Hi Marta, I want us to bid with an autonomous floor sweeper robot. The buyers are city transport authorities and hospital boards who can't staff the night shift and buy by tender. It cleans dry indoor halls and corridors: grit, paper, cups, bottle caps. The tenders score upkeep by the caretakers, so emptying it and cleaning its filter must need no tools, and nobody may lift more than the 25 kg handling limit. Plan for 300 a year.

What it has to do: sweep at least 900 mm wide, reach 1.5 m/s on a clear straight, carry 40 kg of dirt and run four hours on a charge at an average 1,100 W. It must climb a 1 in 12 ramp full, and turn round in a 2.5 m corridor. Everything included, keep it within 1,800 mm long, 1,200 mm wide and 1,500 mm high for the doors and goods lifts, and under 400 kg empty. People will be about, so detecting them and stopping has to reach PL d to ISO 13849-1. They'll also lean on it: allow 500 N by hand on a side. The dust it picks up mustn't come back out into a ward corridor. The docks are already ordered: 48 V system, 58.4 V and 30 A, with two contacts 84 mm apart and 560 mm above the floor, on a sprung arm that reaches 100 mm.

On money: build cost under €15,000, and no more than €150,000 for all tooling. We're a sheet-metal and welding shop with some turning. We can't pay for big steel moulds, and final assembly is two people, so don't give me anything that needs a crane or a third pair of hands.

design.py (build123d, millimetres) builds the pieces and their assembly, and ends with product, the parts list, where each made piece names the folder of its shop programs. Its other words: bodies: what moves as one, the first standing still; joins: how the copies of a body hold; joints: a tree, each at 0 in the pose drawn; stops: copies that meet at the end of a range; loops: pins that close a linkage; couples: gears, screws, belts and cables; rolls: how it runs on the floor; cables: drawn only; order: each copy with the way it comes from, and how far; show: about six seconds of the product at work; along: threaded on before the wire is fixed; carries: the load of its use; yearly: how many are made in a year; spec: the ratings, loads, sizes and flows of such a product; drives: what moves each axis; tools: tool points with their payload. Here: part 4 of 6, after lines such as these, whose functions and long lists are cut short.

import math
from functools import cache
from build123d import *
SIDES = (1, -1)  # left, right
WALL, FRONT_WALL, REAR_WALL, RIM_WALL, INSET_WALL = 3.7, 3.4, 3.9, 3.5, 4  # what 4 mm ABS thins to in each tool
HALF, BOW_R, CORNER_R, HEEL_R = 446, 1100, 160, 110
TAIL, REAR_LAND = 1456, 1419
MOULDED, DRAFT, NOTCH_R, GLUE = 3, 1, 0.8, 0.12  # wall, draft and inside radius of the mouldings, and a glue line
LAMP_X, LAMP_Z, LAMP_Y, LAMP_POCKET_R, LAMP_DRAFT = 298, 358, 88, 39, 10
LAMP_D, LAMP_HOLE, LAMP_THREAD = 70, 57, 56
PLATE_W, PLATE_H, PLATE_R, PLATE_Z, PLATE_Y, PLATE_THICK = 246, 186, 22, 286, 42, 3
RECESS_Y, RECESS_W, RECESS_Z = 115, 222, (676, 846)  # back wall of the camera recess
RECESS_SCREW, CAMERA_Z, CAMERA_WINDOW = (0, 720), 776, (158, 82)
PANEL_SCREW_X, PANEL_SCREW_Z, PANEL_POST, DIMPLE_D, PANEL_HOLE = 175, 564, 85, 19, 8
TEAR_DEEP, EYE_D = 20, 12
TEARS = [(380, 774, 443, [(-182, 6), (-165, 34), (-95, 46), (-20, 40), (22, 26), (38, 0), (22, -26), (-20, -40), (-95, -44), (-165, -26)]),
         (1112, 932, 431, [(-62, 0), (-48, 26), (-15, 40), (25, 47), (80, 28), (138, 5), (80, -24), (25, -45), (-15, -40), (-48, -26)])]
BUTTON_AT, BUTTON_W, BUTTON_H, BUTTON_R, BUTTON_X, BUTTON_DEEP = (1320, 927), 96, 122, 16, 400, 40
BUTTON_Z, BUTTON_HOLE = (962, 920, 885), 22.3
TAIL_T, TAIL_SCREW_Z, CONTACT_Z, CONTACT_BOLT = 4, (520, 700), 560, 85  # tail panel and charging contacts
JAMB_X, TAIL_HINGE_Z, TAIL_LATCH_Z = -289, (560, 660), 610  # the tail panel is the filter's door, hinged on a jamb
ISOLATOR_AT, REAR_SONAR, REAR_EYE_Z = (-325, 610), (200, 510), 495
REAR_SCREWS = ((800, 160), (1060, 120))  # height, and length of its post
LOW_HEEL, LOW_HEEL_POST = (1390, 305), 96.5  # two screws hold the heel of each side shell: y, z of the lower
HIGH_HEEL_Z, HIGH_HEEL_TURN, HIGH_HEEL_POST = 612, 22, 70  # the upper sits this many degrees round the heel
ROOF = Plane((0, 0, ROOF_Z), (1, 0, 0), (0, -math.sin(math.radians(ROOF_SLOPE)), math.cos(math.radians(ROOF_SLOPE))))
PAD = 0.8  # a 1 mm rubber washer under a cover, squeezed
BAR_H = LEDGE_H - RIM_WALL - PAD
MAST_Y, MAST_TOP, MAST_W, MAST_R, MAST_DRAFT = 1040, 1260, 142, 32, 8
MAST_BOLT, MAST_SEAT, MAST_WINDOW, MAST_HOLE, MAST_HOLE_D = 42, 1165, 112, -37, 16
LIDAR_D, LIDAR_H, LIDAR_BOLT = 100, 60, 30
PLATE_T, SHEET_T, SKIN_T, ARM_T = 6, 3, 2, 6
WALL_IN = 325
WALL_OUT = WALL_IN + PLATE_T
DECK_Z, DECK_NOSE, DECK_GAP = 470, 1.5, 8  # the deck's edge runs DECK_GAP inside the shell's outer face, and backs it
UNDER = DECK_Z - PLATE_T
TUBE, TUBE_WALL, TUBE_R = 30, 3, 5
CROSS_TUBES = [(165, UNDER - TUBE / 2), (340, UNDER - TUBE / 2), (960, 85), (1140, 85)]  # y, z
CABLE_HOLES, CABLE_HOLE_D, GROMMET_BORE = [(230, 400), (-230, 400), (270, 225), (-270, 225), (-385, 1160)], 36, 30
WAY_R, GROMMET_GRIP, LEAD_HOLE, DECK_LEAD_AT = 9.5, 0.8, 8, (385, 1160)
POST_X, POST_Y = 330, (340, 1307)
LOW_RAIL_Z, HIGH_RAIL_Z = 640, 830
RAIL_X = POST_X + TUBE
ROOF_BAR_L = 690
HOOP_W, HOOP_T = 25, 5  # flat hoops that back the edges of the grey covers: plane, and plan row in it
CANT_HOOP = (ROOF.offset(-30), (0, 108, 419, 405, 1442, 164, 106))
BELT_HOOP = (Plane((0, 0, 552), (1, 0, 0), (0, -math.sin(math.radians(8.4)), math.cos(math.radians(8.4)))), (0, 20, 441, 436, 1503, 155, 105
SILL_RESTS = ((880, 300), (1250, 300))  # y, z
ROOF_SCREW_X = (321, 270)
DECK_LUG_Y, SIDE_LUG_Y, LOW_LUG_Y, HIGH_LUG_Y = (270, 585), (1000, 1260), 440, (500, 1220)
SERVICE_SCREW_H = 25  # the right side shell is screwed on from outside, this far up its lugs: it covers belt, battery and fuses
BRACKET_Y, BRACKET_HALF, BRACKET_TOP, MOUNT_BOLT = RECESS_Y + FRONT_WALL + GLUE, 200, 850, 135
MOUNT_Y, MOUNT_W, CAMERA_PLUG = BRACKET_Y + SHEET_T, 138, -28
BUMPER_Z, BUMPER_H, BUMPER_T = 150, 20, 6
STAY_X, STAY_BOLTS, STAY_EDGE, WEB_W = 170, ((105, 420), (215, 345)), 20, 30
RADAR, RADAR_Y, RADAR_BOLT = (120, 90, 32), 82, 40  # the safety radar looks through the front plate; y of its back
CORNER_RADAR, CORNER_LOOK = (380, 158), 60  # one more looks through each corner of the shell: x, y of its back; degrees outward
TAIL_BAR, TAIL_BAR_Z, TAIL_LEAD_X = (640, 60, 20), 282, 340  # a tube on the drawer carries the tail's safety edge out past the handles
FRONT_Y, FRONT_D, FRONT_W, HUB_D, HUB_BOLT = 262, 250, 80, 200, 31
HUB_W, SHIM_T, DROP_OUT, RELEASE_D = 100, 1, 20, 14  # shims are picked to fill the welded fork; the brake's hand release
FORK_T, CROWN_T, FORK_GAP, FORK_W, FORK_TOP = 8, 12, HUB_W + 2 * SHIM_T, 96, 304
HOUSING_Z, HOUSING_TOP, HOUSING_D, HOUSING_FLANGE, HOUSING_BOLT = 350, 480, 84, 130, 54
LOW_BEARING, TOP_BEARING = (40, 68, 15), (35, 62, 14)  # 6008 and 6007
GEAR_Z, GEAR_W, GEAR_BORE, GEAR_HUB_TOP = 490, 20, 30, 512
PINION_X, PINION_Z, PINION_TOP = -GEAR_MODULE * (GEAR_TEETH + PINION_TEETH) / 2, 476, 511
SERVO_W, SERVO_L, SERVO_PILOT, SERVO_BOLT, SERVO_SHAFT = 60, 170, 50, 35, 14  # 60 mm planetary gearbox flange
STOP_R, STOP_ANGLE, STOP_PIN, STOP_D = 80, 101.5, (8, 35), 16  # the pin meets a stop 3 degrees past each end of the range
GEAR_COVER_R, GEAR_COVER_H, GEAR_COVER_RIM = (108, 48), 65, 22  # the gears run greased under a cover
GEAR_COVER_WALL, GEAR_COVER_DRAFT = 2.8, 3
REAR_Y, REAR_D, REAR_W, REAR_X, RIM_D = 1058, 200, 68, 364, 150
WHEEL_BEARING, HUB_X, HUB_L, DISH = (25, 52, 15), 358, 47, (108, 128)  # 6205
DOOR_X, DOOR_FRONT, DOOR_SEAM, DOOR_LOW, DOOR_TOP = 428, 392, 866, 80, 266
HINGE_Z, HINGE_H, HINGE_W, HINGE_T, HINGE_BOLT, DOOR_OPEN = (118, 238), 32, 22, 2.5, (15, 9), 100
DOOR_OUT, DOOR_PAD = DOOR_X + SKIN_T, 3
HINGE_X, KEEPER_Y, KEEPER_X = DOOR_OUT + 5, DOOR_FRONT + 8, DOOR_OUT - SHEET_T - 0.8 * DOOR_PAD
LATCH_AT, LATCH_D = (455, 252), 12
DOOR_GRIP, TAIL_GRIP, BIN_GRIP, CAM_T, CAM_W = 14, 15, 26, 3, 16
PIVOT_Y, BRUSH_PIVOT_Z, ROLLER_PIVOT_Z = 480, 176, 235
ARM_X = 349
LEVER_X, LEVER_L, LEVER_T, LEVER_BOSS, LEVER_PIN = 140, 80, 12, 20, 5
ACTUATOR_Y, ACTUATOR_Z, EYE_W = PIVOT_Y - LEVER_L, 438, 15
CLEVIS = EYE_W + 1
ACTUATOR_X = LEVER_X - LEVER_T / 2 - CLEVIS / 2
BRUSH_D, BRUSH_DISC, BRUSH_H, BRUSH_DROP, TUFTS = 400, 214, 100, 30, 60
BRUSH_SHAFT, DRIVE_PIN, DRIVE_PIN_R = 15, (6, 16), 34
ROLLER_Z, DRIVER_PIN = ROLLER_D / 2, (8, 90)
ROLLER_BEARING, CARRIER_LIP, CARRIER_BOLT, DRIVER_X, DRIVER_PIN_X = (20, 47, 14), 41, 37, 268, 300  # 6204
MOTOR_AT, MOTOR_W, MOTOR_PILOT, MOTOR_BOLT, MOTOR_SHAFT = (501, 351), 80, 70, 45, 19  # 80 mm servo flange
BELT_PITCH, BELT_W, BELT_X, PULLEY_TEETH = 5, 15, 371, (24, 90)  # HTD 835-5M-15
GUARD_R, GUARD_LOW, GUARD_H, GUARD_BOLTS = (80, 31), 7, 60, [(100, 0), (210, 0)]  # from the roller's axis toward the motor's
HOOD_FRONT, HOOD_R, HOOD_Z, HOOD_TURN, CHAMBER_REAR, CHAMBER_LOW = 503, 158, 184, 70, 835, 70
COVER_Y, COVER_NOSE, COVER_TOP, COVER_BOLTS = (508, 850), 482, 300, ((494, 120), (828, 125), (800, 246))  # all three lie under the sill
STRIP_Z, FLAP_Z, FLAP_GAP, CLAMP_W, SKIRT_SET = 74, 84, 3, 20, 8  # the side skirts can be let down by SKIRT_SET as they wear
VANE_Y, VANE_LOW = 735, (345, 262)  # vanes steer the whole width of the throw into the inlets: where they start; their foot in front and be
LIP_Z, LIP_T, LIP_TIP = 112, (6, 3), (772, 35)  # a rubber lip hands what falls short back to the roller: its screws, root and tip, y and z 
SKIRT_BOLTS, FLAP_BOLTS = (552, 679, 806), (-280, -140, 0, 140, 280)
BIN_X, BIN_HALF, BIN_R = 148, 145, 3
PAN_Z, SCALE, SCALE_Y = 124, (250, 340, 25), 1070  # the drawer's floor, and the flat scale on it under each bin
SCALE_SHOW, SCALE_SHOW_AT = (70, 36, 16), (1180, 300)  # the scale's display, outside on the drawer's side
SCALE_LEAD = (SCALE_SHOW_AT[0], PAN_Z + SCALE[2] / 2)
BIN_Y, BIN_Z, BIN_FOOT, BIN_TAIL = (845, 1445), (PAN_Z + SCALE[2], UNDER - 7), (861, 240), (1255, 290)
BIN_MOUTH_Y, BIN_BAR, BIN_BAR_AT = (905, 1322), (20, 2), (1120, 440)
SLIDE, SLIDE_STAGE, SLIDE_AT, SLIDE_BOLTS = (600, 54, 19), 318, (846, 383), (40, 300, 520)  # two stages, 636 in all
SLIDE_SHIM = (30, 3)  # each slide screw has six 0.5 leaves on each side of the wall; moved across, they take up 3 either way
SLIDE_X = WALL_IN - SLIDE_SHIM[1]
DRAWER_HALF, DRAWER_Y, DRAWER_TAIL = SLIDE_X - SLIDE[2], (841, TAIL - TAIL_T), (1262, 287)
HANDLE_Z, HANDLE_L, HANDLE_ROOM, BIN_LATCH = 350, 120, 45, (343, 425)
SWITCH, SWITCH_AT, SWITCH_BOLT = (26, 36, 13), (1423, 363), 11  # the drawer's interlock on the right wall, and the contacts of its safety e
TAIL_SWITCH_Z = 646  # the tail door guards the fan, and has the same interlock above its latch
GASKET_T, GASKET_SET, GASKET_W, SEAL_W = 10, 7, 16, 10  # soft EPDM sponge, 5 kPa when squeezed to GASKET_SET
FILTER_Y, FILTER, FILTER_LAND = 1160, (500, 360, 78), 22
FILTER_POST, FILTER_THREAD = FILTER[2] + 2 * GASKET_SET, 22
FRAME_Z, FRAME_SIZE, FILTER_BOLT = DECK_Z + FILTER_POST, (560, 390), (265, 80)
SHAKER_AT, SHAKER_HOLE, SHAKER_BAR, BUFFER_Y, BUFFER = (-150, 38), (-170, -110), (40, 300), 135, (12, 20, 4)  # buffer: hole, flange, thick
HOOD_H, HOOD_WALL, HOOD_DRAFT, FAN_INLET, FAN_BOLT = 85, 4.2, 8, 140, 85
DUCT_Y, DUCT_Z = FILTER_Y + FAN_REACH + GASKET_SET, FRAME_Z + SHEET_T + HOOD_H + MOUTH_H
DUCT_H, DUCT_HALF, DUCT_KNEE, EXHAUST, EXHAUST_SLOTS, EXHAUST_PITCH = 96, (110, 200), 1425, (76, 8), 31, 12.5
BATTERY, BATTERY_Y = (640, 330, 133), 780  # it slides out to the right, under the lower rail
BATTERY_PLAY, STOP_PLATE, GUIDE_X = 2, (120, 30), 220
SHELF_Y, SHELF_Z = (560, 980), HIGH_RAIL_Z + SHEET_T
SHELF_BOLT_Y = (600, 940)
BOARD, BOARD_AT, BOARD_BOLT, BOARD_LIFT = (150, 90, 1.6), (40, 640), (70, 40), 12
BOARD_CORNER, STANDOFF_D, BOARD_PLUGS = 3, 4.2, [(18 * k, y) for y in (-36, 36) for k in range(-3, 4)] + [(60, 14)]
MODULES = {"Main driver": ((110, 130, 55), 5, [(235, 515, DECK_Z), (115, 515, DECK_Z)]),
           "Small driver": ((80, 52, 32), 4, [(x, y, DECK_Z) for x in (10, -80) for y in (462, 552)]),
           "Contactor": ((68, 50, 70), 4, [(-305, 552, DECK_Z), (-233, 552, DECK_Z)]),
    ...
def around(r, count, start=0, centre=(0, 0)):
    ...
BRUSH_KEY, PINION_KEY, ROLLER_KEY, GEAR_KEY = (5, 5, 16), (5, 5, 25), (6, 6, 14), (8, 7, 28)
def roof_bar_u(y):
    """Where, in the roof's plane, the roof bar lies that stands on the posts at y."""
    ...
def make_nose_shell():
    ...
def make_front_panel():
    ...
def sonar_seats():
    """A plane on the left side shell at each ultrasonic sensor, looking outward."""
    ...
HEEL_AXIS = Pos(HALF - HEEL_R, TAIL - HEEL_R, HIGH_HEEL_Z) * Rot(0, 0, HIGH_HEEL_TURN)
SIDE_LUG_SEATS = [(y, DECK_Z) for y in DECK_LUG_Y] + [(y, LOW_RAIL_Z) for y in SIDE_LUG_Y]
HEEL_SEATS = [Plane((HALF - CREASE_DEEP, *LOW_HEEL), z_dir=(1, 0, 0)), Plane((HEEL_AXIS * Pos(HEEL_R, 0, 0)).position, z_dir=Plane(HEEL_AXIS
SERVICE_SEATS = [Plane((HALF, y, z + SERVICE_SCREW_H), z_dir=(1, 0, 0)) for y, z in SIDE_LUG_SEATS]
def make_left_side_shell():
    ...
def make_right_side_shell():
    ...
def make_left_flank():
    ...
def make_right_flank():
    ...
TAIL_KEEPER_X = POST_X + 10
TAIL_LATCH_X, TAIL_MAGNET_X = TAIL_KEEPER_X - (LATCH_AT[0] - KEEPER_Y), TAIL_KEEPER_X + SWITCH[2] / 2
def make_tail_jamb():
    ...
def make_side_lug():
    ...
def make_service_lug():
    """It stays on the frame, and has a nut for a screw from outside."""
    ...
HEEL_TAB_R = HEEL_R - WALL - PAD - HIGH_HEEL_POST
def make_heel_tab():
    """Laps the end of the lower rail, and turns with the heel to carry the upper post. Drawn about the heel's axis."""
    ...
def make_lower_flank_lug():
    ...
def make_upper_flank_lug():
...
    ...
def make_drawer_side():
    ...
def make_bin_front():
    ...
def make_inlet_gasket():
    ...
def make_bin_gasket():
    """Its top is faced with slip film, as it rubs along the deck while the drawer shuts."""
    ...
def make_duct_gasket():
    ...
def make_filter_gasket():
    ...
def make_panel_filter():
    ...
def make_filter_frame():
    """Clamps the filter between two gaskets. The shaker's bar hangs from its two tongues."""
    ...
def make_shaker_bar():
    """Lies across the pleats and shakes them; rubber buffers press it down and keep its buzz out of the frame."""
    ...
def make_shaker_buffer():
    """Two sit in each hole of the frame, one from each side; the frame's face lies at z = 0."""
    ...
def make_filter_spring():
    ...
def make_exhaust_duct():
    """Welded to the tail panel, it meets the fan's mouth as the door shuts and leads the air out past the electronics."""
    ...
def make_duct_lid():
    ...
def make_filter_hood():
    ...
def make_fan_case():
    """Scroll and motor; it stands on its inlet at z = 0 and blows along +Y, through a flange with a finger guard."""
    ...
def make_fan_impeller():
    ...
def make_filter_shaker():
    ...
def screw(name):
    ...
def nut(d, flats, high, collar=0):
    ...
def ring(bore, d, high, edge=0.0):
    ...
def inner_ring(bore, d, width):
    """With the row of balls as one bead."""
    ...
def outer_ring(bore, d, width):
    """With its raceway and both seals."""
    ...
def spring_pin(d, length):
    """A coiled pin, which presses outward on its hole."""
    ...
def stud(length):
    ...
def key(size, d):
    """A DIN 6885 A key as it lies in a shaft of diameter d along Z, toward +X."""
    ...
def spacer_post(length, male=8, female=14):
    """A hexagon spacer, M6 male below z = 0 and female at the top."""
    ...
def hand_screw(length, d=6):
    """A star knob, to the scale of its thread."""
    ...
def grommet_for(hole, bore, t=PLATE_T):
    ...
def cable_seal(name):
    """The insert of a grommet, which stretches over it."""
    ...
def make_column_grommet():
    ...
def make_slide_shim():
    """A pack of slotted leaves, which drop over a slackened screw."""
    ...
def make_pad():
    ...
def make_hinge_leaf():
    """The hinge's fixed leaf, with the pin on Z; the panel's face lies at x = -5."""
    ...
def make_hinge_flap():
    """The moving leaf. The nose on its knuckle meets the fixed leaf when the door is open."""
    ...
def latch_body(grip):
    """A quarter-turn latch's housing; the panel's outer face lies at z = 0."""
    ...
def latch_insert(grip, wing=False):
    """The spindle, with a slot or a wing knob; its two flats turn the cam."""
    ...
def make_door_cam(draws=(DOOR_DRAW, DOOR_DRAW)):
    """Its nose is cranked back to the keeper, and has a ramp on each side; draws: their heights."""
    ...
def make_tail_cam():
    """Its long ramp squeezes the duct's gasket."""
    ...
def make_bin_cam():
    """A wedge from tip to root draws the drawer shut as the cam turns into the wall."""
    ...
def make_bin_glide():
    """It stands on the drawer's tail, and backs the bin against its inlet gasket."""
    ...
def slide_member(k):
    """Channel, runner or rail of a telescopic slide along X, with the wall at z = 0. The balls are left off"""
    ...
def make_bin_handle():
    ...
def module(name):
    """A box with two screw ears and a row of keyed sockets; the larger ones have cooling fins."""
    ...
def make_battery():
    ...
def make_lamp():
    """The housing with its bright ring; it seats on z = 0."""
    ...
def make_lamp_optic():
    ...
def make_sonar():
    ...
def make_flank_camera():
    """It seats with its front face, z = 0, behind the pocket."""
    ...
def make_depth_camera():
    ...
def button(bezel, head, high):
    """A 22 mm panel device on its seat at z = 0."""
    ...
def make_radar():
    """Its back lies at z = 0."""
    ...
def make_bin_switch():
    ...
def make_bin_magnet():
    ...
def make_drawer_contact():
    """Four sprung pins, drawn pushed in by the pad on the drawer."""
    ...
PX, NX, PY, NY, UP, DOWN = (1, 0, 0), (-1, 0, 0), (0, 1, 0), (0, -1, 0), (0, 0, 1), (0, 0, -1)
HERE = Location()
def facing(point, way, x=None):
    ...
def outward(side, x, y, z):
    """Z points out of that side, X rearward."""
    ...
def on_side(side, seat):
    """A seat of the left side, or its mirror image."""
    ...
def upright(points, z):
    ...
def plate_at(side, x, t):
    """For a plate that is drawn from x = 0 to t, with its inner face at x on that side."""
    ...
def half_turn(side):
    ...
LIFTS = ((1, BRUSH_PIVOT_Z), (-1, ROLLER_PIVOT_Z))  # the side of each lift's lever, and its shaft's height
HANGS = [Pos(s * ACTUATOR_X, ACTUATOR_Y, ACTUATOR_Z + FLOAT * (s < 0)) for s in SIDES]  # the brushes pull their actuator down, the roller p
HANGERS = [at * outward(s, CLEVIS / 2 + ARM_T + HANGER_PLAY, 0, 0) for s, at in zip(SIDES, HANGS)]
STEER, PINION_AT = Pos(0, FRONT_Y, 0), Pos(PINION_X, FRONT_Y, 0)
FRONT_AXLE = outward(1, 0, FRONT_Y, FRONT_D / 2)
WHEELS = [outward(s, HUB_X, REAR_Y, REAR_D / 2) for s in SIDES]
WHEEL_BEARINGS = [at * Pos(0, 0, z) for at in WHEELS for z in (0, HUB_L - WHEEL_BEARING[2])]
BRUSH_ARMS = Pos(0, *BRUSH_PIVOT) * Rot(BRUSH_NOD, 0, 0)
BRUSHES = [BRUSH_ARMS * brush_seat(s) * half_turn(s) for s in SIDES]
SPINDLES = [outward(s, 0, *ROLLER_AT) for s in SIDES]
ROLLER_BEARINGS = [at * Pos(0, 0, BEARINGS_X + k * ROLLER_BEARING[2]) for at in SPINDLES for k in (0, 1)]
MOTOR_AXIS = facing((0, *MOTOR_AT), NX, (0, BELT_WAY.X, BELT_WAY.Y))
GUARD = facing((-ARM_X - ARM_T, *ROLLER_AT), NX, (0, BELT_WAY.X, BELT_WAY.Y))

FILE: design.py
SKIRTS = [facing((s * (WALL_OUT + SHEET_T), SKIRT_Y, STRIP_Z), (s, 0, 0), (0, s, 0)) for s in SIDES]
FLAPS = [facing((0, HOOD_FRONT, FLAP_Z), NY, PX), facing((0, CHAMBER_REAR + SHEET_T, FLAP_Z), PY, NX)]
FLAP_STRIPS = [at * Pos(0, 0, SHEET_T) for at in FLAPS] + [facing((0, CHAMBER_REAR - LIP_T[0], LIP_Z), NY, PX)]
vanes = lambda name: [facing((s * VANE_X[name][0], VANE_Y, 0), UP, (s * vane_way(name).X, vane_way(name).Y, 0)) for s in SIDES]
HINGES = [facing((s * HINGE_X, DOOR_SEAM, z), (0, 0, s), (s, 0, 0)) for s in SIDES for z in HINGE_Z]
TAIL_HINGES = [facing((JAMB_X, TAIL + 5, z), UP, PY) for z in TAIL_HINGE_Z]
KEEPERS, RESTS = ([facing((0, y, z), (0, 0, s), (s, 0, 0)) for s in SIDES for y, z in spots] for spots in ([(KEEPER_Y, LATCH_AT[1])], SILL_RESTS))
TAIL_KEEPER = facing((TAIL_KEEPER_X, 0, TAIL_LATCH_Z), UP, PY)
DOOR_LATCHES = [facing((s * DOOR_OUT, *LATCH_AT), (s, 0, 0), NY) for s in SIDES]
BIN_LATCHES = [facing((s * BIN_LATCH[0], TAIL, BIN_LATCH[1]), PY, (-s, 0, 0)) for s in SIDES]
TAIL_LATCH = facing((TAIL_LATCH_X, TAIL, TAIL_LATCH_Z), PY, PX)
DOOR_CAMS = [at * Pos(0, 0, -DOOR_GRIP) for at in DOOR_LATCHES] + [TAIL_LATCH * Pos(0, 0, -TAIL_GRIP)]
BIN_CAMS = [at * Pos(0, 0, -BIN_GRIP) for at in BIN_LATCHES]
BINS = [Pos(s * BIN_X, 0, 0) for s in SIDES]
SLIDES = [facing((s * SLIDE_X, *SLIDE_AT), (-s, 0, 0), SLIDE_WAY) for s in SIDES]
SLIDE_SHIMS = [facing((s * x, *p), (s, 0, 0), DOWN) for x in (SLIDE_X, WALL_OUT) for s in SIDES for p in SLIDE_HOLES]
DRAWER_CONTACT, BIN_SWITCH = (outward(s, WALL_OUT, *SWITCH_AT) for s in SIDES)
BIN_MAGNET, CONTACT_PAD = (facing((s * MAGNET_X, TAIL - TAIL_T, SWITCH_AT[1]), NY, PX) for s in SIDES)
RELEASE_SWITCH = outward(-1, FORK_GAP / 2 + FORK_T, *RELEASE_SWITCH_AT)
TAIL_SWITCH, TAIL_MAGNET = outward(1, TAIL_KEEPER_X, SWITCH_AT[0], TAIL_SWITCH_Z), facing((TAIL_MAGNET_X, TAIL - TAIL_T, TAIL_SWITCH_Z), NY, PX)
TAIL_BAR_AT = outward(1, 0, TAIL + TAIL_BAR[1] / 2, TAIL_BAR_Z)
CORNERS = [Pos(s * CORNER_RADAR[0], CORNER_RADAR[1], 0) * Rot(0, 0, s * CORNER_LOOK) * Pos(0, -RADAR_Y, 0) for s in SIDES]
RADAR_AT, *CORNER_RADARS = (at * facing((0, RADAR_Y, PLATE_Z), NY, PX) for at in [HERE, *CORNERS])
GEAR_COVER, BATTERY_AT = Pos(0, FRONT_Y, DECK_Z), Pos(0, BATTERY_Y, DECK_Z)
FILTER_TOP = Pos(0, FILTER_Y, FRAME_Z + SHEET_T)
FAN, SHAKER = FILTER_TOP * Pos(0, 0, HOOD_H), Pos(0, FILTER_Y, FRAME_Z - GASKET_SET)
BUFFER_TOPS = [FILTER_TOP * Pos(*p, BUFFER[2]) for p in BUFFERS]
MAST, ISOLATOR = Pos(0, MAST_Y, 0), facing((ISOLATOR_AT[0], TAIL - TAIL_T, ISOLATOR_AT[1]), PY, PX)
LAMPS = [facing((s * LAMP_X, LAMP_Y, LAMP_Z), NY, PX) for s in SIDES]
BUTTONS = [outward(1, BUTTON_X, BUTTON_AT[0], z) for z in BUTTON_Z]
SONARS = [on_side(s, seat) for s in SIDES for seat in sonar_seats()]
REAR_SONARS, REAR_EYE = [facing((s * REAR_SONAR[0], TAIL, REAR_SONAR[1]), PY) for s in SIDES], facing((0, TAIL - TAIL_T, REAR_EYE_Z), PY, PX)
EYES = [outward(s, x - TEAR_DEEP - WALL - 0.7, y, z) for s in SIDES for y, z, x, _ in TEARS]
SIDE_LUGS, SERVICE_LUGS = ([Pos(s * RAIL_X, y, z) * half_turn(s) for y, z in SIDE_LUG_SEATS] for s in SIDES)
HEEL_TABS = [facing((s * HEEL_AXIS.position.X, HEEL_AXIS.position.Y, HIGH_HEEL_Z), (0, 0, s), (s, 0, 0)) for s in SIDES]
LOW_HEEL_POSTS = [outward(s, WALL_OUT, *LOW_HEEL) for s in SIDES]
HIGH_HEEL_POSTS = [on_side(s, HEEL_SEATS[1].offset(HEEL_TAB_R - HEEL_R)) for s in SIDES]
LOW_LUGS = [Pos(s * RAIL_X, LOW_LUG_Y, LOW_RAIL_Z) * half_turn(s) for s in SIDES]
HIGH_LUGS = [Pos(s * POST_X, y, HIGH_RAIL_Z) * half_turn(s) for s in SIDES for y in HIGH_LUG_Y]
TAIL_POST, LONG_STUD = TAIL - TAIL_T - POST_Y[1] - TUBE // 2, 12
rear_posts = lambda z: [facing((s * POST_X, POST_Y[1] + TUBE / 2, z), PY) for s in SIDES]
JAMB_POSTS = [rear_posts(z)[1] for z in TAIL_SCREW_Z]
NOSE_POSTS = [facing((s * PANEL_SCREW_X, BRACKET_Y, PANEL_SCREW_Z), NY) for s in SIDES]
ROOF_SCREWS = [ROOF.location * Pos(s * x, roof_bar_u(y), BAR_H) for s in SIDES for x, y in zip(ROOF_SCREW_X, POST_Y)]
SHAFT_ENDS = [outward(s, ARM_X + ARM_T, PIVOT_Y, z) for _, z in LIFTS for s in SIDES]
SPINDLE_ENDS = [at * Pos(0, 0, x) for at, x in zip(SPINDLES, (BEARINGS_END, PULLEY_END))]

SMALL_ENDS = [PINION_AT * Pos(0, 0, PINION_TOP), MOTOR_AXIS * Pos(0, 0, BELT_X + BELT_W + 3), *(at * facing((0, 0, -BRUSH_DROP - 12), DOWN) for at in BRUSHES)]
raised = lambda places, z: [at * Pos(0, 0, z) for at in places]

SIDE_DOORS = ("Side door-1", "Right side door-1")
NUTS = {  # the piece that each nut is set in, and its place
    "Clinch nut": [*(("Roller hood-1", facing((x, HOOD_FRONT + SHEET_T, FLAP_Z), PY)) for x in FLAP_BOLTS),
                   *(("Bulkhead-1", facing((x, CHAMBER_REAR, FLAP_Z), NY)) for x in FLAP_BOLTS),
                   *((f"Chamber cover-{k}", facing((s * WALL_OUT, y, STRIP_Z), (-s, 0, 0))) for k, s in enumerate(SIDES, 1) for y in SKIRT_BOLTS),
                   *(("Nose bracket-1", facing((x, MOUNT_Y, z), PY)) for x, z in (RECESS_SCREW, *((s * PANEL_SCREW_X, PANEL_SCREW_Z) for s in SIDES))),
                   *(("Nose bracket-1", facing((s * MOUNT_BOLT, BRACKET_Y, CAMERA_Z), NY)) for s in SIDES),
                   *(("Shelf-1", facing((x, y, HIGH_RAIL_Z), DOWN)) for name in MODULES for x, y, z in module_bolts(name) if z == SHELF_Z),
                   *(("Bulkhead-1", facing((x, CHAMBER_REAR + SHEET_T, LIP_Z), PY)) for x in FLAP_BOLTS),
                   *((f"Service lug-{k}", at * facing((HALF - WALL - SHEET_T - RAIL_X, 0, SERVICE_SCREW_H), NX)) for k, at in enumerate(SERVICE_LUGS, 1)),
                   *((f"Heel tab-{k}", at * facing((0, 0, -SHEET_T), DOWN)) for k, at in enumerate(HIGH_HEEL_POSTS, 1))],
    "Hinge nut": [(hosts[n // 2], at * facing((-5 - t, k * HINGE_BOLT[0], s * HINGE_BOLT[1]), NX))
                  for k, t, hosts, places in ((1, SKIN_T, ("Left wheel surround-1", "Right wheel surround-1"), HINGES), (-1, SHEET_T, SIDE_DOORS, HINGES),
                                              (1, TAIL_T, ["Tail jamb-1"], TAIL_HINGES), (-1, TAIL_T, ["Tail panel-1"], TAIL_HINGES))
                  for n, at in enumerate(places) for s in SIDES],
    "Switch nut": [("Tail keeper-1", TAIL_SWITCH * facing((0, s * SWITCH_BOLT, -SHEET_T), DOWN)) for s in SIDES],
    "Rivet nut": [*((f"Lower rail-{k}", Pos(s * RAIL_X, y, LOW_RAIL_Z)) for k, s in enumerate(SIDES, 1) for y in (LOW_LUG_Y, *SIDE_LUG_Y)),
                  *((f"Upper rail-{k}", Pos(s * POST_X, y, HIGH_RAIL_Z)) for k, s in enumerate(SIDES, 1) for y in (*HIGH_LUG_Y, *SHELF_BOLT_Y)),
                  *(("Rear post-2", at) for at in JAMB_POSTS), *((f"Rear post-{k}", at) for z, _ in REAR_SCREWS for k, at in enumerate(rear_posts(z), 1)),
                  *((f"Roof bar-{n % 2 + 1}", at) for n, at in enumerate(ROOF_SCREWS))],
}
WASHER_T, WAVE_T = 1.6, 0.5
ON_COVERS = {  # screws of covers and mouldings: each has a washer, and a nylon patch to DIN 267-28, as liquid thread lock cracks ABS
    "Guard screw, nylon patch": ("ISO4762 M6x12", [GUARD * Pos(*p, MOULDED) for p in GUARD_BOLTS]),
    "Fan screw, nylon patch": ("ISO7380 M6x12", [FAN * facing((*p, -HOOD_WALL), DOWN) for p in FAN_BOLTS]),
    "Camera screw, nylon patch": ("ISO7380 M6x12", [camera_seat(s).location * facing((0, 0, -MOULDED), DOWN) for s in SIDES]),
    "Mount screw, nylon patch": ("ISO7380 M6x12", [facing((s * MOUNT_BOLT, MOUNT_Y + MOULDED, CAMERA_Z), PY) for s in SIDES]),
    "Front panel screw, nylon patch": ("ISO7380 M6x12", raised(NOSE_POSTS, PANEL_POST + PAD + FRONT_WALL) + [facing((RECESS_SCREW[0], RECESS_Y, RECESS_SCREW[1]), NY)]),
    "Rear panel screw, nylon patch": ("ISO7380 M6x12", [at for z, length in REAR_SCREWS for at in raised(rear_posts(z), length + REAR_WALL)]),
    "Tail screw, nylon patch": ("ISO7380 M6x12", raised(JAMB_POSTS, TAIL_POST + TAIL_T)),
    "Contact screw, nylon patch": ("ISO7380 M6x12", [facing((s * CONTACT_BOLT, TAIL - TAIL_T, CONTACT_Z), NY) for s in SIDES]),
    "Lidar screw, nylon patch": ("ISO7380 M6x12", [MAST * facing((*p, MAST_TOP - MOULDED), DOWN) for p in around(LIDAR_BOLT, 4)]),
    "Mast screw, nylon patch": ("ISO4762 M6x12", [MAST * Pos(*p, MAST_SEAT + MOULDED) for p in MAST_BOLTS]),
    "Gear cover screw, nylon patch": ("ISO7380 M6x12", [GEAR_COVER * Pos(*p, GEAR_COVER_WALL) for p in GEAR_COVER_BOLTS]),
    "Heel screw, nylon patch": ("ISO7380 M6x12", [on_side(s, seat) for s in SIDES for seat in HEEL_SEATS]),
    "Service screw, nylon patch": ("ISO7380 M6x16", [on_side(-1, seat) for seat in SERVICE_SEATS]),
}
WASHERS = [at for _, places in ON_COVERS.values() for at in places]
SCREWS = {
    **{name: (what, raised(places, WASHER_T)) for name, (what, places) in ON_COVERS.items()},
    "Stub axle screw": ("ISO4762 M8x30", [outward(s, WALL_OUT + 10, *p) for s in SIDES for p in STUB_BOLTS]),
    "Hub screw, thread lock": ("ISO4762 M8x20", raised(WHEELS, HUB_L + 6)),
    "Housing screw, thread lock": ("ISO4762 M6x16", upright(HOUSING_BOLTS, HOUSING_TOP)),
    "Servo screw, thread lock": ("ISO4762 M5x16", upright(SERVO_BOLTS, DECK_Z)),
    "Hub motor screw, thread lock": ("ISO4762 M8x20", [outward(s, FORK_GAP / 2 + FORK_T, *p) for s in SIDES for p in HUB_BOLTS]),
    "Pinion screw, thread lock": ("ISO7380 M6x12", raised(SMALL_ENDS[:2], 2)),
    "Brush screw, thread lock": ("ISO4762 M6x25", raised(SMALL_ENDS[2:], 2)),
    "Shaft screw, thread lock": ("ISO7380 M8x16", raised(SHAFT_ENDS[:2] + SHAFT_ENDS[3:] + SPINDLE_ENDS, 2)),
    "Gearmotor screw, thread lock": ("ISO4762 M6x16", [at * facing((*p, -ARM_T), DOWN) for at in BRUSHES for p in GEARBOX_BOLTS]),
    "Carrier screw, thread lock": ("ISO7380 M6x12", [at * Pos(x, y, BEARINGS_X + 6) for at in SPINDLES for x, y in CARRIER_BOLTS]),
    "Motor screw, thread lock": ("ISO4762 M6x16", [outward(-1, ARM_X + ARM_T, *p) for p in MOTOR_BOLTS]),
    "Cover screw, thread lock": ("ISO7380 M6x10", [outward(-1, WALL_OUT + SHEET_T, *p) for p in COVER_BOLTS]),
    "Skirt screw, thread lock": ("ISO7380 M6x12", [at * Pos(y - SKIRT_Y, 0, SHEET_T + SKIN_T) for at in SKIRTS for y in SKIRT_BOLTS]),
    "Flap screw, thread lock": ("ISO7380 M6x12", [at * Pos(x, 0, SKIN_T) for at in FLAP_STRIPS[:2] for x in FLAP_BOLTS]),
    "Lip screw, thread lock": ("ISO7380 M6x16", [FLAP_STRIPS[2] * Pos(x, 0, SKIN_T) for x in FLAP_BOLTS]),
    "Hinge screw, thread lock": ("ISO7380 M4x8", [at * facing((HINGE_T - 5, k * HINGE_BOLT[0], s * HINGE_BOLT[1]), PX) for k in SIDES
                                                  for at in HINGES for s in SIDES]),
    "Tail hinge screw, thread lock": ("ISO7380 M4x10", [at * facing((HINGE_T - 5, k * HINGE_BOLT[0], s * HINGE_BOLT[1]), PX) for k in SIDES
                                                        for at in TAIL_HINGES for s in SIDES]),
    "Cam screw, thread lock": ("ISO7380 M4x6", [at * facing((0, 0, -CAM_T), DOWN) for at in DOOR_CAMS + BIN_CAMS]),
    "Bumper screw": ("ISO4762 M10x25", [outward(s, STAY_X + PLATE_T, *p) for s in SIDES for p in STAY_BOLTS]),
    "Radar screw, thread lock": ("ISO7380 M6x12", [at * facing((s * RADAR_BOLT, 0, -SHEET_T), DOWN) for at in [RADAR_AT, *CORNER_RADARS] for s in SIDES]),
    "Handle screw, nylon patch": ("ISO7380 M6x16", [facing((x, DRAWER_Y[1] - SKIN_T, z), NY) for x, z in HANDLE_BOLTS]),
    "Slide screw, thread lock": ("ISO7380 M6x16", raised(SLIDE_SHIMS[6:], SLIDE_SHIM[1])),
    "Drawer screw, thread lock": ("ISO7380 M6x10", [at * Pos(x, 0, SLIDE[2] + SHEET_T) for at in SLIDES for x in SLIDE_BOLTS]),
    "Switch screw, thread lock": ("ISO7380 M4x16", [at * Pos(0, s * SWITCH_BOLT, SWITCH[2] - 2)
                                                    for at in (BIN_SWITCH, DRAWER_CONTACT, RELEASE_SWITCH, TAIL_SWITCH) for s in SIDES]),
    "Magnet screw, nylon patch": ("ISO7380 M4x10", [at * facing((0, s * SWITCH_BOLT, -TAIL_T), DOWN) for at in (BIN_MAGNET, CONTACT_PAD, TAIL_MAGNET) for s in SIDES]),
    "Deck box screw, thread lock": ("ISO7380 M6x10", upright([p for name in MODULES for p in module_bolts(name) if p[2] == DECK_Z], DECK_Z + SHEET_T)),
    "Shelf box screw, thread lock": ("ISO7380 M6x10", upright([p for name in MODULES for p in module_bolts(name) if p[2] == SHELF_Z], SHELF_Z + SHEET_T)),
    "Shelf screw, thread lock": ("ISO7380 M6x16", upright([(s * POST_X, y) for s in SIDES for y in SHELF_BOLT_Y], SHELF_Z)),
    "Board screw, nylon patch": ("ISO4762 M3x6", [Pos(*BOARD_AT, HIGH_RAIL_Z + BOARD_LIFT + BOARD[2]) * Pos(*p) for p in BOARD_BOLTS]),
    "Foot screw, thread lock": ("ISO7380 M6x12", upright(FOOT_BOLTS, POST_Z)),
    "Deck lug screw, thread lock": ("ISO7380 M6x10", raised(NOSE_LUGS + SIDE_LUGS[:2] + SERVICE_LUGS[:2], SHEET_T)),
    "Side screw, thread lock": ("ISO7380 M6x16", raised(SIDE_LUGS[2:] + SERVICE_LUGS[2:], SHEET_T)),
    "Flank screw, thread lock": ("ISO7380 M6x16", raised(LOW_LUGS + HIGH_LUGS, SHEET_T)),
    "Roof screw, nylon patch": ("ISO7380 M6x16", raised(ROOF_SCREWS, PAD + RIM_WALL + WAVE_T)),
}


def each(places, part):
    return [at * part for at in places]


def screws(name):
    return each(SCREWS[name][1], screw(SCREWS[name][0]))


def boxes(name):
    return each([Pos(*p) for p in MODULES[name][2]], module(name))


if __name__ == "__main__":
    assembly = Compound(children=[
        HERE * make_deck(),  # Deck-1
        *each([plate_at(s, WALL_IN, PLATE_T) for s in SIDES], make_side_wall()),  # Side wall
        *each([outward(1, -WALL_IN, y, z) for y, z in CROSS_TUBES], make_cross_tube()),  # Cross tube
        HERE * make_roller_hood(),  # Roller hood-1
        HERE * make_bulkhead(),  # Bulkhead-1
        *each(vanes("Splitter"), make_splitter()),  # Splitter
        *each(vanes("Deflector"), make_deflector()),  # Deflector
        *each([BATTERY_AT * Pos(s * GUIDE_X, k * (BATTERY[1] / 2 + BATTERY_PLAY), 0) * Rot(0, 0, 90 * k) for s in SIDES for k in SIDES], make_battery_stop()),  # Battery stop
        BATTERY_AT * Pos(BATTERY[0] / 2 + BATTERY_PLAY, 0, 0) * make_battery_keeper(),  # Battery keeper-1
        Pos(0, FILTER_Y - FILTER[1] / 2 - 1, DECK_Z) * Rot(0, 0, -90) * make_battery_stop(),  # Filter stop-1
        *each([HERE, *CORNERS], make_radar_bracket()),  # Radar bracket
        *each([plate_at(s, x, ARM_T) * Pos(0, ACTUATOR_Y, ACTUATOR_Z) for s in SIDES for x in (ACTUATOR_X + CLEVIS / 2, ACTUATOR_X - CLEVIS / 2 - ARM_T)], make_actuator_lug()),  # Actuator lug
        *each([plate_at(s, STAY_X - ARM_T, ARM_T) for s in SIDES], make_bumper_lug()),  # Bumper lug
        HERE * make_nose_bracket(),  # Nose bracket-1
        *each(KEEPERS, make_door_keeper()),  # Door keeper
        *each(RESTS, make_door_keeper()),  # Sill rest
        *each([at * facing((KEEPER_X, 20, 0), NX) for at in KEEPERS + RESTS] + [TAIL_KEEPER * facing((TAIL_KEEPER_Y, 20, 0), NX)], make_pad()),  # Pad
        HERE * make_left_surround(),  # Left wheel surround-1
        HERE * make_right_surround(),  # Right wheel surround-1
        Pos(0, 0, UNDER) * make_deck_seal(),  # Deck seal-1
        *each(upright(CABLE_HOLES, DECK_Z), grommet_for(CABLE_HOLE_D + GROMMET_GRIP, GROMMET_BORE)),  # Grommet
        Pos(*CABLE_HOLES[0], DECK_Z) * cable_seal("Left lift"),  # Left lift cable seal-1
        Pos(*CABLE_HOLES[1], DECK_Z) * cable_seal("Right lift"),  # Right lift cable seal-1
        Pos(*CABLE_HOLES[2], DECK_Z) * cable_seal("Left nose"),  # Left nose cable seal-1
        Pos(*CABLE_HOLES[3], DECK_Z) * cable_seal("Right nose"),  # Right nose cable seal-1
        Pos(*CABLE_HOLES[4], DECK_Z) * cable_seal("Tail"),  # Tail cable seal-1
        Pos(*DECK_LEAD_AT, DECK_Z) * grommet_for(LEAD_HOLE, 4.2),  # Deck lead grommet-1
        *each([Pos(s * POST_X, y, DECK_Z) * half_turn(s) for y in POST_Y for s in SIDES], make_foot_plate()),  # Foot plate
        *each([Pos(s * POST_X, POST_Y[0], POST_Z) for s in SIDES], make_front_post()),  # Front post
        *each([Pos(s * POST_X, POST_Y[1], POST_Z) for s in SIDES], make_rear_post()),  # Rear post
        *each([facing((s * RAIL_X, LOW_RAIL_Y[0], LOW_RAIL_Z - TUBE / 2), PY, NX) for s in SIDES], make_lower_rail()),  # Lower rail
        *each([facing((s * POST_X, HIGH_RAIL_Y[0], HIGH_RAIL_Z - TUBE / 2), PY, NX) for s in SIDES], make_upper_rail()),  # Upper rail
        *each([ROOF.location * outward(1, -ROOF_BAR_L / 2, roof_bar_u(y), BAR_H - TUBE / 2) for y in POST_Y], make_roof_bar()),  # Roof bar
        outward(1, TUBE / 2 - POST_X, MAST_Y, HIGH_RAIL_Z - TUBE / 2) * make_mast_beam(),  # Mast beam-1
        *each([CANT_HOOP[0].location * Rot(0, 90 - 90 * s, 0) for s in SIDES], make_cant_hoop()),  # Cant hoop
        *each([BELT_HOOP[0].location * Rot(0, 90 - 90 * s, 0) for s in SIDES], make_belt_hoop()),  # Belt hoop
        MAST * Pos(0, 0, HIGH_RAIL_Z) * make_mast_post(),  # Mast post-1
        MAST * Pos(0, 0, MAST_SEAT - PLATE_T) * make_mast_plate(),  # Mast plate-1
        TAIL_KEEPER * make_tail_keeper(),  # Tail keeper-1
        TAIL_SWITCH * make_bin_switch(),  # Tail door switch-1
        *each(HEEL_TABS, make_heel_tab()),  # Heel tab
        *each([BELT_HOOP[0].location * Pos(0, 0, -HOOP_T / 2 - k * GASKET_T) for k in (1, 2)], make_tail_seal()),  # Tail seal
        MAST * Pos(0, MAST_HOLE, MAST_SEAT) * grommet_for(MAST_HOLE_D, 7),  # Mast grommet-1

        STEER * make_steering_housing(),  # Steering housing-1
        STEER * Pos(0, 0, HOUSING_Z) * outer_ring(*LOW_BEARING),  # Lower steering bearing outer ring-1
        STEER * Pos(0, 0, HOUSING_Z) * inner_ring(*LOW_BEARING),  # Lower steering bearing inner ring-1
        STEER * Pos(0, 0, HOUSING_TOP - TOP_BEARING[2]) * outer_ring(*TOP_BEARING),  # Upper steering bearing outer ring-1
        STEER * Pos(0, 0, HOUSING_TOP - TOP_BEARING[2]) * inner_ring(*TOP_BEARING),  # Upper steering bearing inner ring-1
        STEER * Pos(0, 0, FORK_TOP - CROWN_T) * make_fork_crown(),  # Fork crown-1
        *each([plate_at(s, FORK_GAP / 2, FORK_T) for s in SIDES], make_fork_leg()),  # Fork leg
        *each([plate_at(s, HUB_W / 2, SHIM_T) for s in SIDES], make_hub_shim()),  # Hub shim
        STEER * make_steering_column(),  # Steering column-1
        STEER * Pos(0, 0, GEAR_KEY_Z) * key(GEAR_KEY, GEAR_BORE),  # Gear key-1
        STEER * make_steering_gear(),  # Steering gear-1
        STEER * Pos(STOP_R, 0, GEAR_Z + GEAR_W - STOP_PIN[1]) * spring_pin(*STOP_PIN),  # Stop pin-1
        STEER * Pos(0, 0, GEAR_HUB_TOP) * make_column_nut(),  # Column nut-1
        *each(upright(STOPS, DECK_Z), make_steering_stop()),  # Steering stop
        PINION_AT * Pos(0, 0, UNDER) * make_steering_servo(),  # Steering servo-1
        PINION_AT * Pos(0, 0, UNDER) * make_steering_shaft(),  # Steering servo shaft-1
        PINION_AT * make_steering_pinion(),  # Steering pinion-1
        GEAR_COVER * make_gear_cover(),  # Gear cover-1
        GEAR_COVER * Pos(0, 0, GEAR_COVER_H) * make_column_grommet(),  # Column grommet-1
        FRONT_AXLE * make_hub_stator(),  # Hub motor stator-1
        FRONT_AXLE * make_hub_rotor(),  # Hub motor rotor-1
        FRONT_AXLE * make_brake_lever(),  # Brake lever-1
        RELEASE_SWITCH * make_bin_switch(),  # Brake lever switch-1
        FRONT_AXLE * Pos(0, 0, -FRONT_W / 2) * make_drive_tyre(),  # Drive tyre-1

        *each(raised(WHEELS, WALL_OUT - HUB_X), make_stub_axle()),  # Stub axle
        *each([facing((s * WALL_IN, *p), (-s, 0, 0)) for s in SIDES for p in STUB_BOLTS], nut(8, 13, 6.8, 2.4)),  # Stub axle nut
        *each(WHEELS, make_wheel_rim()),  # Wheel rim
        *each(raised(WHEELS, REAR_X - HUB_X), make_rear_tyre()),  # Rear tyre
        *each(WHEEL_BEARINGS, outer_ring(*WHEEL_BEARING)),  # Wheel bearing outer ring
        *each(WHEEL_BEARINGS, inner_ring(*WHEEL_BEARING)),  # Wheel bearing inner ring
        *each(raised(WHEELS, WHEEL_BEARING[2]), make_wheel_spacer()),  # Wheel spacer
        *each(raised(WHEELS, HUB_L), make_hub_washer()),  # Hub washer

        *each([outward(s, WALL_OUT, PIVOT_Y, z) for _, z in LIFTS for s in SIDES], make_pivot_bush()),  # Pivot bush
        *each([outward(s, 0, PIVOT_Y, z) for s, z in LIFTS], make_cross_shaft()),  # Cross shaft
        *each([Pos(s * LEVER_X, PIVOT_Y, z) for s, z in LIFTS], make_lift_lever()),  # Lift lever
        *each([Pos(s * LEVER_X, PIVOT_Y, z - LEVER_BOSS) for s, z in LIFTS], spring_pin(LEVER_PIN, 2 * LEVER_BOSS)),  # Lever pin
        *each(HANGS, make_actuator_case()),  # Lift actuator
        *each([Pos(s * ACTUATOR_X, ACTUATOR_Y, z) for s, z in LIFTS], make_actuator_rod()),  # Lift actuator rod
        *each([facing((s * (LEVER_X - LEVER_T / 2), ACTUATOR_Y, z), (-s, 0, 0)) for s, z in LIFTS], shoulder_screw(CLEVIS)),  # Shoulder screw, thread lock
        *each([at * facing((0, 0, 0), DOWN) for at in HANGERS], shoulder_screw(HANGER_L)),  # Hanger screw
        *each(HANGERS, ring(6.4, 12, WASHER_T)),  # Hanger washer
        *each(raised(HANGERS, -HANGER_L), ring(8.4, 16, WASHER_T)),  # Hanger head washer
        *each(raised(HANGERS, WASHER_T), nut(6, 10, 5.2, 1.8)),  # Hanger nut
        SHAFT_ENDS[2] * Pos(0, 0, 2) * hand_screw(16, 8),  # Arm hand screw-1
        *each(SHAFT_ENDS + SPINDLE_ENDS, ring(8.4, 24, 2)),  # Shaft washer
        *each(SMALL_ENDS, ring(6.6, 22, 2)),  # End washer
        *each([PINION_AT * Pos(0, 0, PINION_KEY_Z)], key(PINION_KEY, SERVO_SHAFT)),  # Pinion key

        BRUSH_ARMS * make_left_brush_arm(),  # Left brush arm-1
        BRUSH_ARMS * make_right_brush_arm(),  # Right brush arm-1
        *each(BRUSHES, make_brush_gearmotor()),  # Brush gearmotor
        *each(BRUSHES, make_brush_shaft()),  # Brush gearmotor shaft
        *each(raised(BRUSHES, BRUSH_KEY_Z - BRUSH_DROP), key(BRUSH_KEY, BRUSH_SHAFT)),  # Brush key
        *each(raised(BRUSHES, -BRUSH_DROP), make_brush_flange()),  # Brush flange
        *each([at * Pos(*p, -BRUSH_DROP - 9) for at in BRUSHES for p in DRIVE_PINS], spring_pin(*DRIVE_PIN)),  # Drive pin
        *each(raised(BRUSHES, -BRUSH_DROP), make_side_brush()),  # Side brush

        plate_at(1, ARM_X, ARM_T) * make_idler_arm(),  # Idler arm-1
        plate_at(-1, ARM_X, ARM_T) * make_drive_arm(),  # Drive arm-1
        *each(SPINDLES, make_bearing_carrier()),  # Bearing carrier
        *each(ROLLER_BEARINGS, outer_ring(*ROLLER_BEARING)),  # Roller bearing outer ring
        *each(ROLLER_BEARINGS, inner_ring(*ROLLER_BEARING)),  # Roller bearing inner ring
        SPINDLES[0] * make_idler_spindle(),  # Idler spindle-1
        SPINDLES[1] * make_drive_spindle(),  # Drive spindle-1
        *each(SPINDLES, make_roller_driver()),  # Roller driver
        *each([at * facing((0, -DRIVER_PIN[1] / 2, DRIVER_PIN_X), PY) for at in SPINDLES], spring_pin(*DRIVER_PIN)),  # Driver pin
        SPINDLES[0] * make_roller_brush(),  # Roller brush-1
        SPINDLES[1] * Pos(0, 0, ROLLER_KEY_X) * key(ROLLER_KEY, ROLLER_BEARING[0]),  # Roller key-1
        SPINDLES[1] * make_roller_pulley(),  # Roller pulley-1
        MOTOR_AXIS * Pos(0, 0, ARM_X) * make_roller_motor(),  # Roller motor-1

        MOTOR_AXIS * Pos(0, 0, ARM_X) * make_roller_motor_shaft(),  # Roller motor shaft-1
        MOTOR_AXIS * Pos(0, 0, MOTOR_KEY_X) * key(ROLLER_KEY, MOTOR_SHAFT),  # Motor key-1
        MOTOR_AXIS * make_motor_pulley(),  # Motor pulley-1
        plate_at(-1, BELT_X, BELT_W) * make_roller_belt(),  # Roller belt-1
        GUARD * make_belt_guard(),  # Belt guard-1
        *each([plate_at(s, WALL_OUT, SHEET_T) for s in SIDES], make_chamber_cover()),  # Chamber cover
        *each([outward(1, WALL_OUT + SHEET_T, *p) for p in COVER_BOLTS], hand_screw(10)),  # Cover hand screw
        *each(SKIRTS, make_side_skirt()),  # Side skirt
        *each(raised(SKIRTS, SHEET_T), make_skirt_strip()),  # Skirt strip
        FLAPS[0] * make_front_flap(),  # Front flap-1
        FLAPS[1] * make_chamber_flap(),  # Chamber flap-1
        HERE * make_return_lip(),  # Return lip-1
        *each(FLAP_STRIPS, make_flap_strip()),  # Flap strip

        HERE * make_side_door(),  # Side door-1
        HERE * make_right_side_door(),  # Right side door-1
        *each(HINGES, make_hinge_leaf()),  # Hinge leaf
        *each(HINGES, make_hinge_flap()),  # Hinge flap
        *each(TAIL_HINGES, make_hinge_leaf()),  # Tail hinge leaf
        *each(TAIL_HINGES, make_hinge_flap()),  # Tail hinge flap
        *each(DOOR_LATCHES, latch_body(DOOR_GRIP)),  # Door latch
        *each(DOOR_LATCHES, latch_insert(DOOR_GRIP)),  # Door latch insert
        TAIL_LATCH * latch_body(TAIL_GRIP),  # Tail latch-1
        TAIL_LATCH * latch_insert(TAIL_GRIP, True),  # Tail latch insert-1
        *each(DOOR_CAMS[:2], make_door_cam()),  # Door latch cam
        DOOR_CAMS[2] * make_tail_cam(),  # Tail latch cam-1
        *each([at * facing((0, 0, -t), DOWN, PY) for places, t in ((DOOR_LATCHES, SHEET_T), (BIN_LATCHES + [TAIL_LATCH], TAIL_T)) for at in places], nut(LATCH_D, 18, 6)),  # Latch nut

        *each(SLIDES, slide_member(0)),  # Slide channel
        *each(SLIDES, slide_member(1)),  # Slide runner
        *each(SLIDES, slide_member(2)),  # Slide rail
        *each(SLIDE_SHIMS, make_slide_shim()),  # Slide shim
        HERE * make_drawer_pan(),  # Drawer pan-1
        *each([plate_at(s, DRAWER_HALF - SHEET_T, SHEET_T) for s in SIDES], make_drawer_side()),  # Drawer side
        *each([at * Pos(0, DRAWER_Y[1] - SKIN_T, HANDLE_Z) for at in BINS], make_bin_glide()),  # Bin glide
        *each(BINS, make_bin()),  # Bin
        *each([at * plate_at(s, BIN_HALF - SKIN_T, SKIN_T) for at in BINS for s in SIDES], make_bin_side()),  # Bin side
        *each(BINS, make_bin_lid()),  # Bin lid
        *each([at * outward(1, SKIN_T - BIN_HALF, *BIN_BAR_AT) for at in BINS], make_bin_grip()),  # Bin grip
        *each([at * Pos(0, SCALE_Y, PAN_Z) for at in BINS], make_bin_scale()),  # Bin scale
        *each([outward(s, DRAWER_HALF, *SCALE_SHOW_AT) for s in SIDES], make_scale_display()),  # Scale display
        *each([outward(s, DRAWER_HALF, *SCALE_LEAD) for s in SIDES], grommet_for(LEAD_HOLE, 4.2, SHEET_T)),  # Scale lead grommet
        *each(raised(BINS, BIN_Z[1]), make_bin_gasket()),  # Bin gasket
        HERE * make_bin_front(),  # Bin front-1
        *each([facing((s * BIN_X, TAIL, HANDLE_Z), PY, PX) for s in SIDES], make_bin_handle()),  # Bin handle
        *each(BIN_LATCHES, latch_body(BIN_GRIP)),  # Bin latch
        *each(BIN_LATCHES, latch_insert(BIN_GRIP, True)),  # Bin latch insert
        *each(BIN_CAMS, make_bin_cam()),  # Bin latch cam
        BIN_SWITCH * make_bin_switch(),  # Bin switch-1
        BIN_MAGNET * make_bin_magnet(),  # Bin magnet-1
        TAIL_BAR_AT * make_tail_bar(),  # Tail bar-1
        TAIL_BAR_AT * make_tail_edge(),  # Tail safety edge-1
        facing((TAIL_LEAD_X, TAIL, TAIL_BAR_Z), PY) * grommet_for(LEAD_HOLE, 4.2, TAIL_T),  # Drawer lead grommet-1
        DRAWER_CONTACT * make_drawer_contact(),  # Drawer contact-1
        CONTACT_PAD * make_bin_magnet(),  # Drawer contact pad-1
        *each([at * facing((0, CHAMBER_REAR + SHEET_T + GASKET_T, 0), NY, PX) for at in BINS], make_inlet_gasket()),  # Inlet gasket
        *each([Pos(0, 0, z) for z in (FRAME_Z - GASKET_T, DECK_Z)], make_filter_gasket()),  # Filter gasket
        Pos(0, FILTER_Y, DECK_Z + GASKET_SET) * make_panel_filter(),  # Panel filter-1
        Pos(0, FILTER_Y, FRAME_Z) * make_filter_frame(),  # Filter frame-1
        SHAKER * make_shaker_bar(),  # Shaker bar-1
        SHAKER * Pos(SHAKER_AT[0], 0, SHEET_T) * make_filter_shaker(),  # Filter shaker-1
        *each([SHAKER * Pos(*p) for p in SHAKER_BOLTS], stud(16)),  # Shaker stud
        *each([SHAKER * Pos(*p) for p in BUFFERS], stud(25)),  # Buffer stud
        *each([FILTER_TOP * facing((*p, z), way) for z, way in ((-SHEET_T, DOWN), (0, UP)) for p in BUFFERS], make_shaker_buffer()),  # Shaker buffer
        *each(BUFFER_TOPS, ring(6.6, 22, 2)),  # Buffer washer
        *each([SHAKER * Pos(*p, 2 * SHEET_T) for p in SHAKER_BOLTS] + raised(BUFFER_TOPS, 2), nut(6, 10, 5.2, 1.8)),  # Shaker nut
        *each([Pos(x, FILTER_Y + y, DECK_Z) for x, y in FILTER_BOLTS], spacer_post(FILTER_POST, female=FILTER_THREAD)),  # Filter post
        *each([Pos(x, FILTER_Y + y, DECK_Z) for x, y in FILTER_BOLTS], make_filter_spring()),  # Filter spring
        FILTER_TOP * make_filter_hood(),  # Filter hood-1
        *each([FILTER_TOP * Pos(*p, HOOD_WALL) for p in FILTER_BOLTS], hand_screw(25)),  # Filter hand screw
        FAN * Pos(*SHAKER_HOLE) * grommet_for(PANEL_HOLE, 5, HOOD_WALL),  # Hood grommet-1
        FAN * make_fan_case(),  # Fan-1
        FAN * make_fan_impeller(),  # Fan impeller-1
        HERE * make_exhaust_duct(),  # Exhaust duct-1
        *each([Pos(0, 0, DUCT_Z + z) for z in (DUCT_H / 2, -DUCT_H / 2 - SKIN_T)], make_duct_lid()),  # Duct lid
        facing((0, DUCT_Y, DUCT_Z), NY, PX) * make_duct_gasket(),  # Duct gasket-1

        BATTERY_AT * make_battery(),  # Battery-1
        *each([BATTERY_AT * Pos(*p, SHEET_T) for p in BATTERY_BOLTS], hand_screw(10)),  # Battery hand screw
        *boxes("Main driver"),  # Main driver
        *boxes("Small driver"),  # Small driver
        *boxes("Contactor"),  # Contactor
        *boxes("Precharge resistor"),  # Precharge resistor
        *boxes("Fuse holder"),  # Fuse holder
        *boxes("Busbar"),  # Busbar
        *boxes("Charge fuse"),  # Charge fuse
        HERE * make_shelf(),  # Shelf-1
        *boxes("Computer"),  # Computer
        *boxes("Converter"),  # Converter
        *boxes("Router"),  # Router
        *boxes("Sounder"),  # Sounder
        *boxes("Safety relay"),  # Safety relay
        *each([Pos(*BOARD_AT, HIGH_RAIL_Z) * Pos(*p) for p in BOARD_BOLTS], ring(3, STANDOFF_D, BOARD_LIFT)),  # Board standoff
        Pos(*BOARD_AT, HIGH_RAIL_Z + BOARD_LIFT) * make_controller_board(),  # Controller board-1

        Pos(0, 0, BUMPER_Z) * make_bumper_bar(),  # Bumper bar-1
        Pos(0, 0, BUMPER_Z - BUMPER_H / 2) * make_bumper_web(),  # Bumper web-1
        Pos(0, 0, BUMPER_Z) * make_safety_edge(),  # Safety edge-1
        *each([plate_at(s, STAY_X, PLATE_T) for s in SIDES], make_bumper_stay()),  # Bumper stay
        *each([facing((s * (STAY_X - ARM_T), *p), (-s, 0, 0)) for s in SIDES for p in STAY_BOLTS], nut(10, 16, 8.4, 3)),  # Bumper nut
        HERE * make_nose_shell(),  # Nose shell-1
        *each(NOSE_LUGS, make_nose_lug()),  # Nose lug
        HERE * make_plate_bezel(),  # Plate bezel-1
        HERE * make_front_plate(),  # Front plate-1
        RADAR_AT * make_radar(),  # Blind spot radar-1
        *each(CORNER_RADARS, make_radar()),  # Corner radar
        *each(LAMPS, make_lamp()),  # Lamp
        *each(LAMPS, make_lamp_optic()),  # Lamp optic
        *each(raised(LAMPS, -WALL - 6), ring(LAMP_THREAD, LAMP_D, 6, 0.5)),  # Lamp ring nut
        HERE * make_left_side_shell(),  # Left side shell-1
        HERE * make_right_side_shell(),  # Right side shell-1
        *each(SIDE_LUGS, make_side_lug()),  # Side lug
        *each(SERVICE_LUGS, make_service_lug()),  # Service lug
        *each(LOW_HEEL_POSTS, spacer_post(LOW_HEEL_POST)),  # Lower heel post
        *each(HIGH_HEEL_POSTS, spacer_post(HIGH_HEEL_POST)),  # Upper heel post
        *each(SONARS + REAR_SONARS, make_sonar()),  # Ultrasonic sensor
        HERE * make_left_flank(),  # Left flank-1
        HERE * make_right_flank(),  # Right flank-1
        *each(LOW_LUGS, make_lower_flank_lug()),  # Lower flank lug
        *each(HIGH_LUGS, make_upper_flank_lug()),  # Upper flank lug
        *each(EYES, make_flank_camera()),  # Flank camera
        REAR_EYE * make_flank_camera(),  # Rear camera-1
        HERE * make_button_pocket(),  # Button pocket-1
        BUTTONS[0] * button(30, 34, 24),  # Stop button-1
        BUTTONS[1] * button(28, 23, 16),  # Start button-1
        BUTTONS[2] * button(28, 25, 8),  # Service socket-1
        *each(raised(BUTTONS, -8) + raised([ISOLATOR], TAIL_T), ring(22, 29, 5, 0.5)),  # Button ring nut
        HERE * make_camera_mount(),  # Camera mount-1
        *each([camera_seat(s).location for s in SIDES], make_depth_camera()),  # Depth camera
        *each(NOSE_POSTS, spacer_post(PANEL_POST)),  # Front panel post
        *each(raised(NOSE_POSTS, PANEL_POST) + ROOF_SCREWS + raised(LOW_HEEL_POSTS, LOW_HEEL_POST) + raised(HIGH_HEEL_POSTS, HIGH_HEEL_POST), ring(6.4, 14, 1)),  # Rubber washer
        HERE * make_front_panel(),  # Front panel-1
        *each(JAMB_POSTS, spacer_post(TAIL_POST, LONG_STUD)),  # Tail post
        HERE * make_tail_jamb(),  # Tail jamb-1
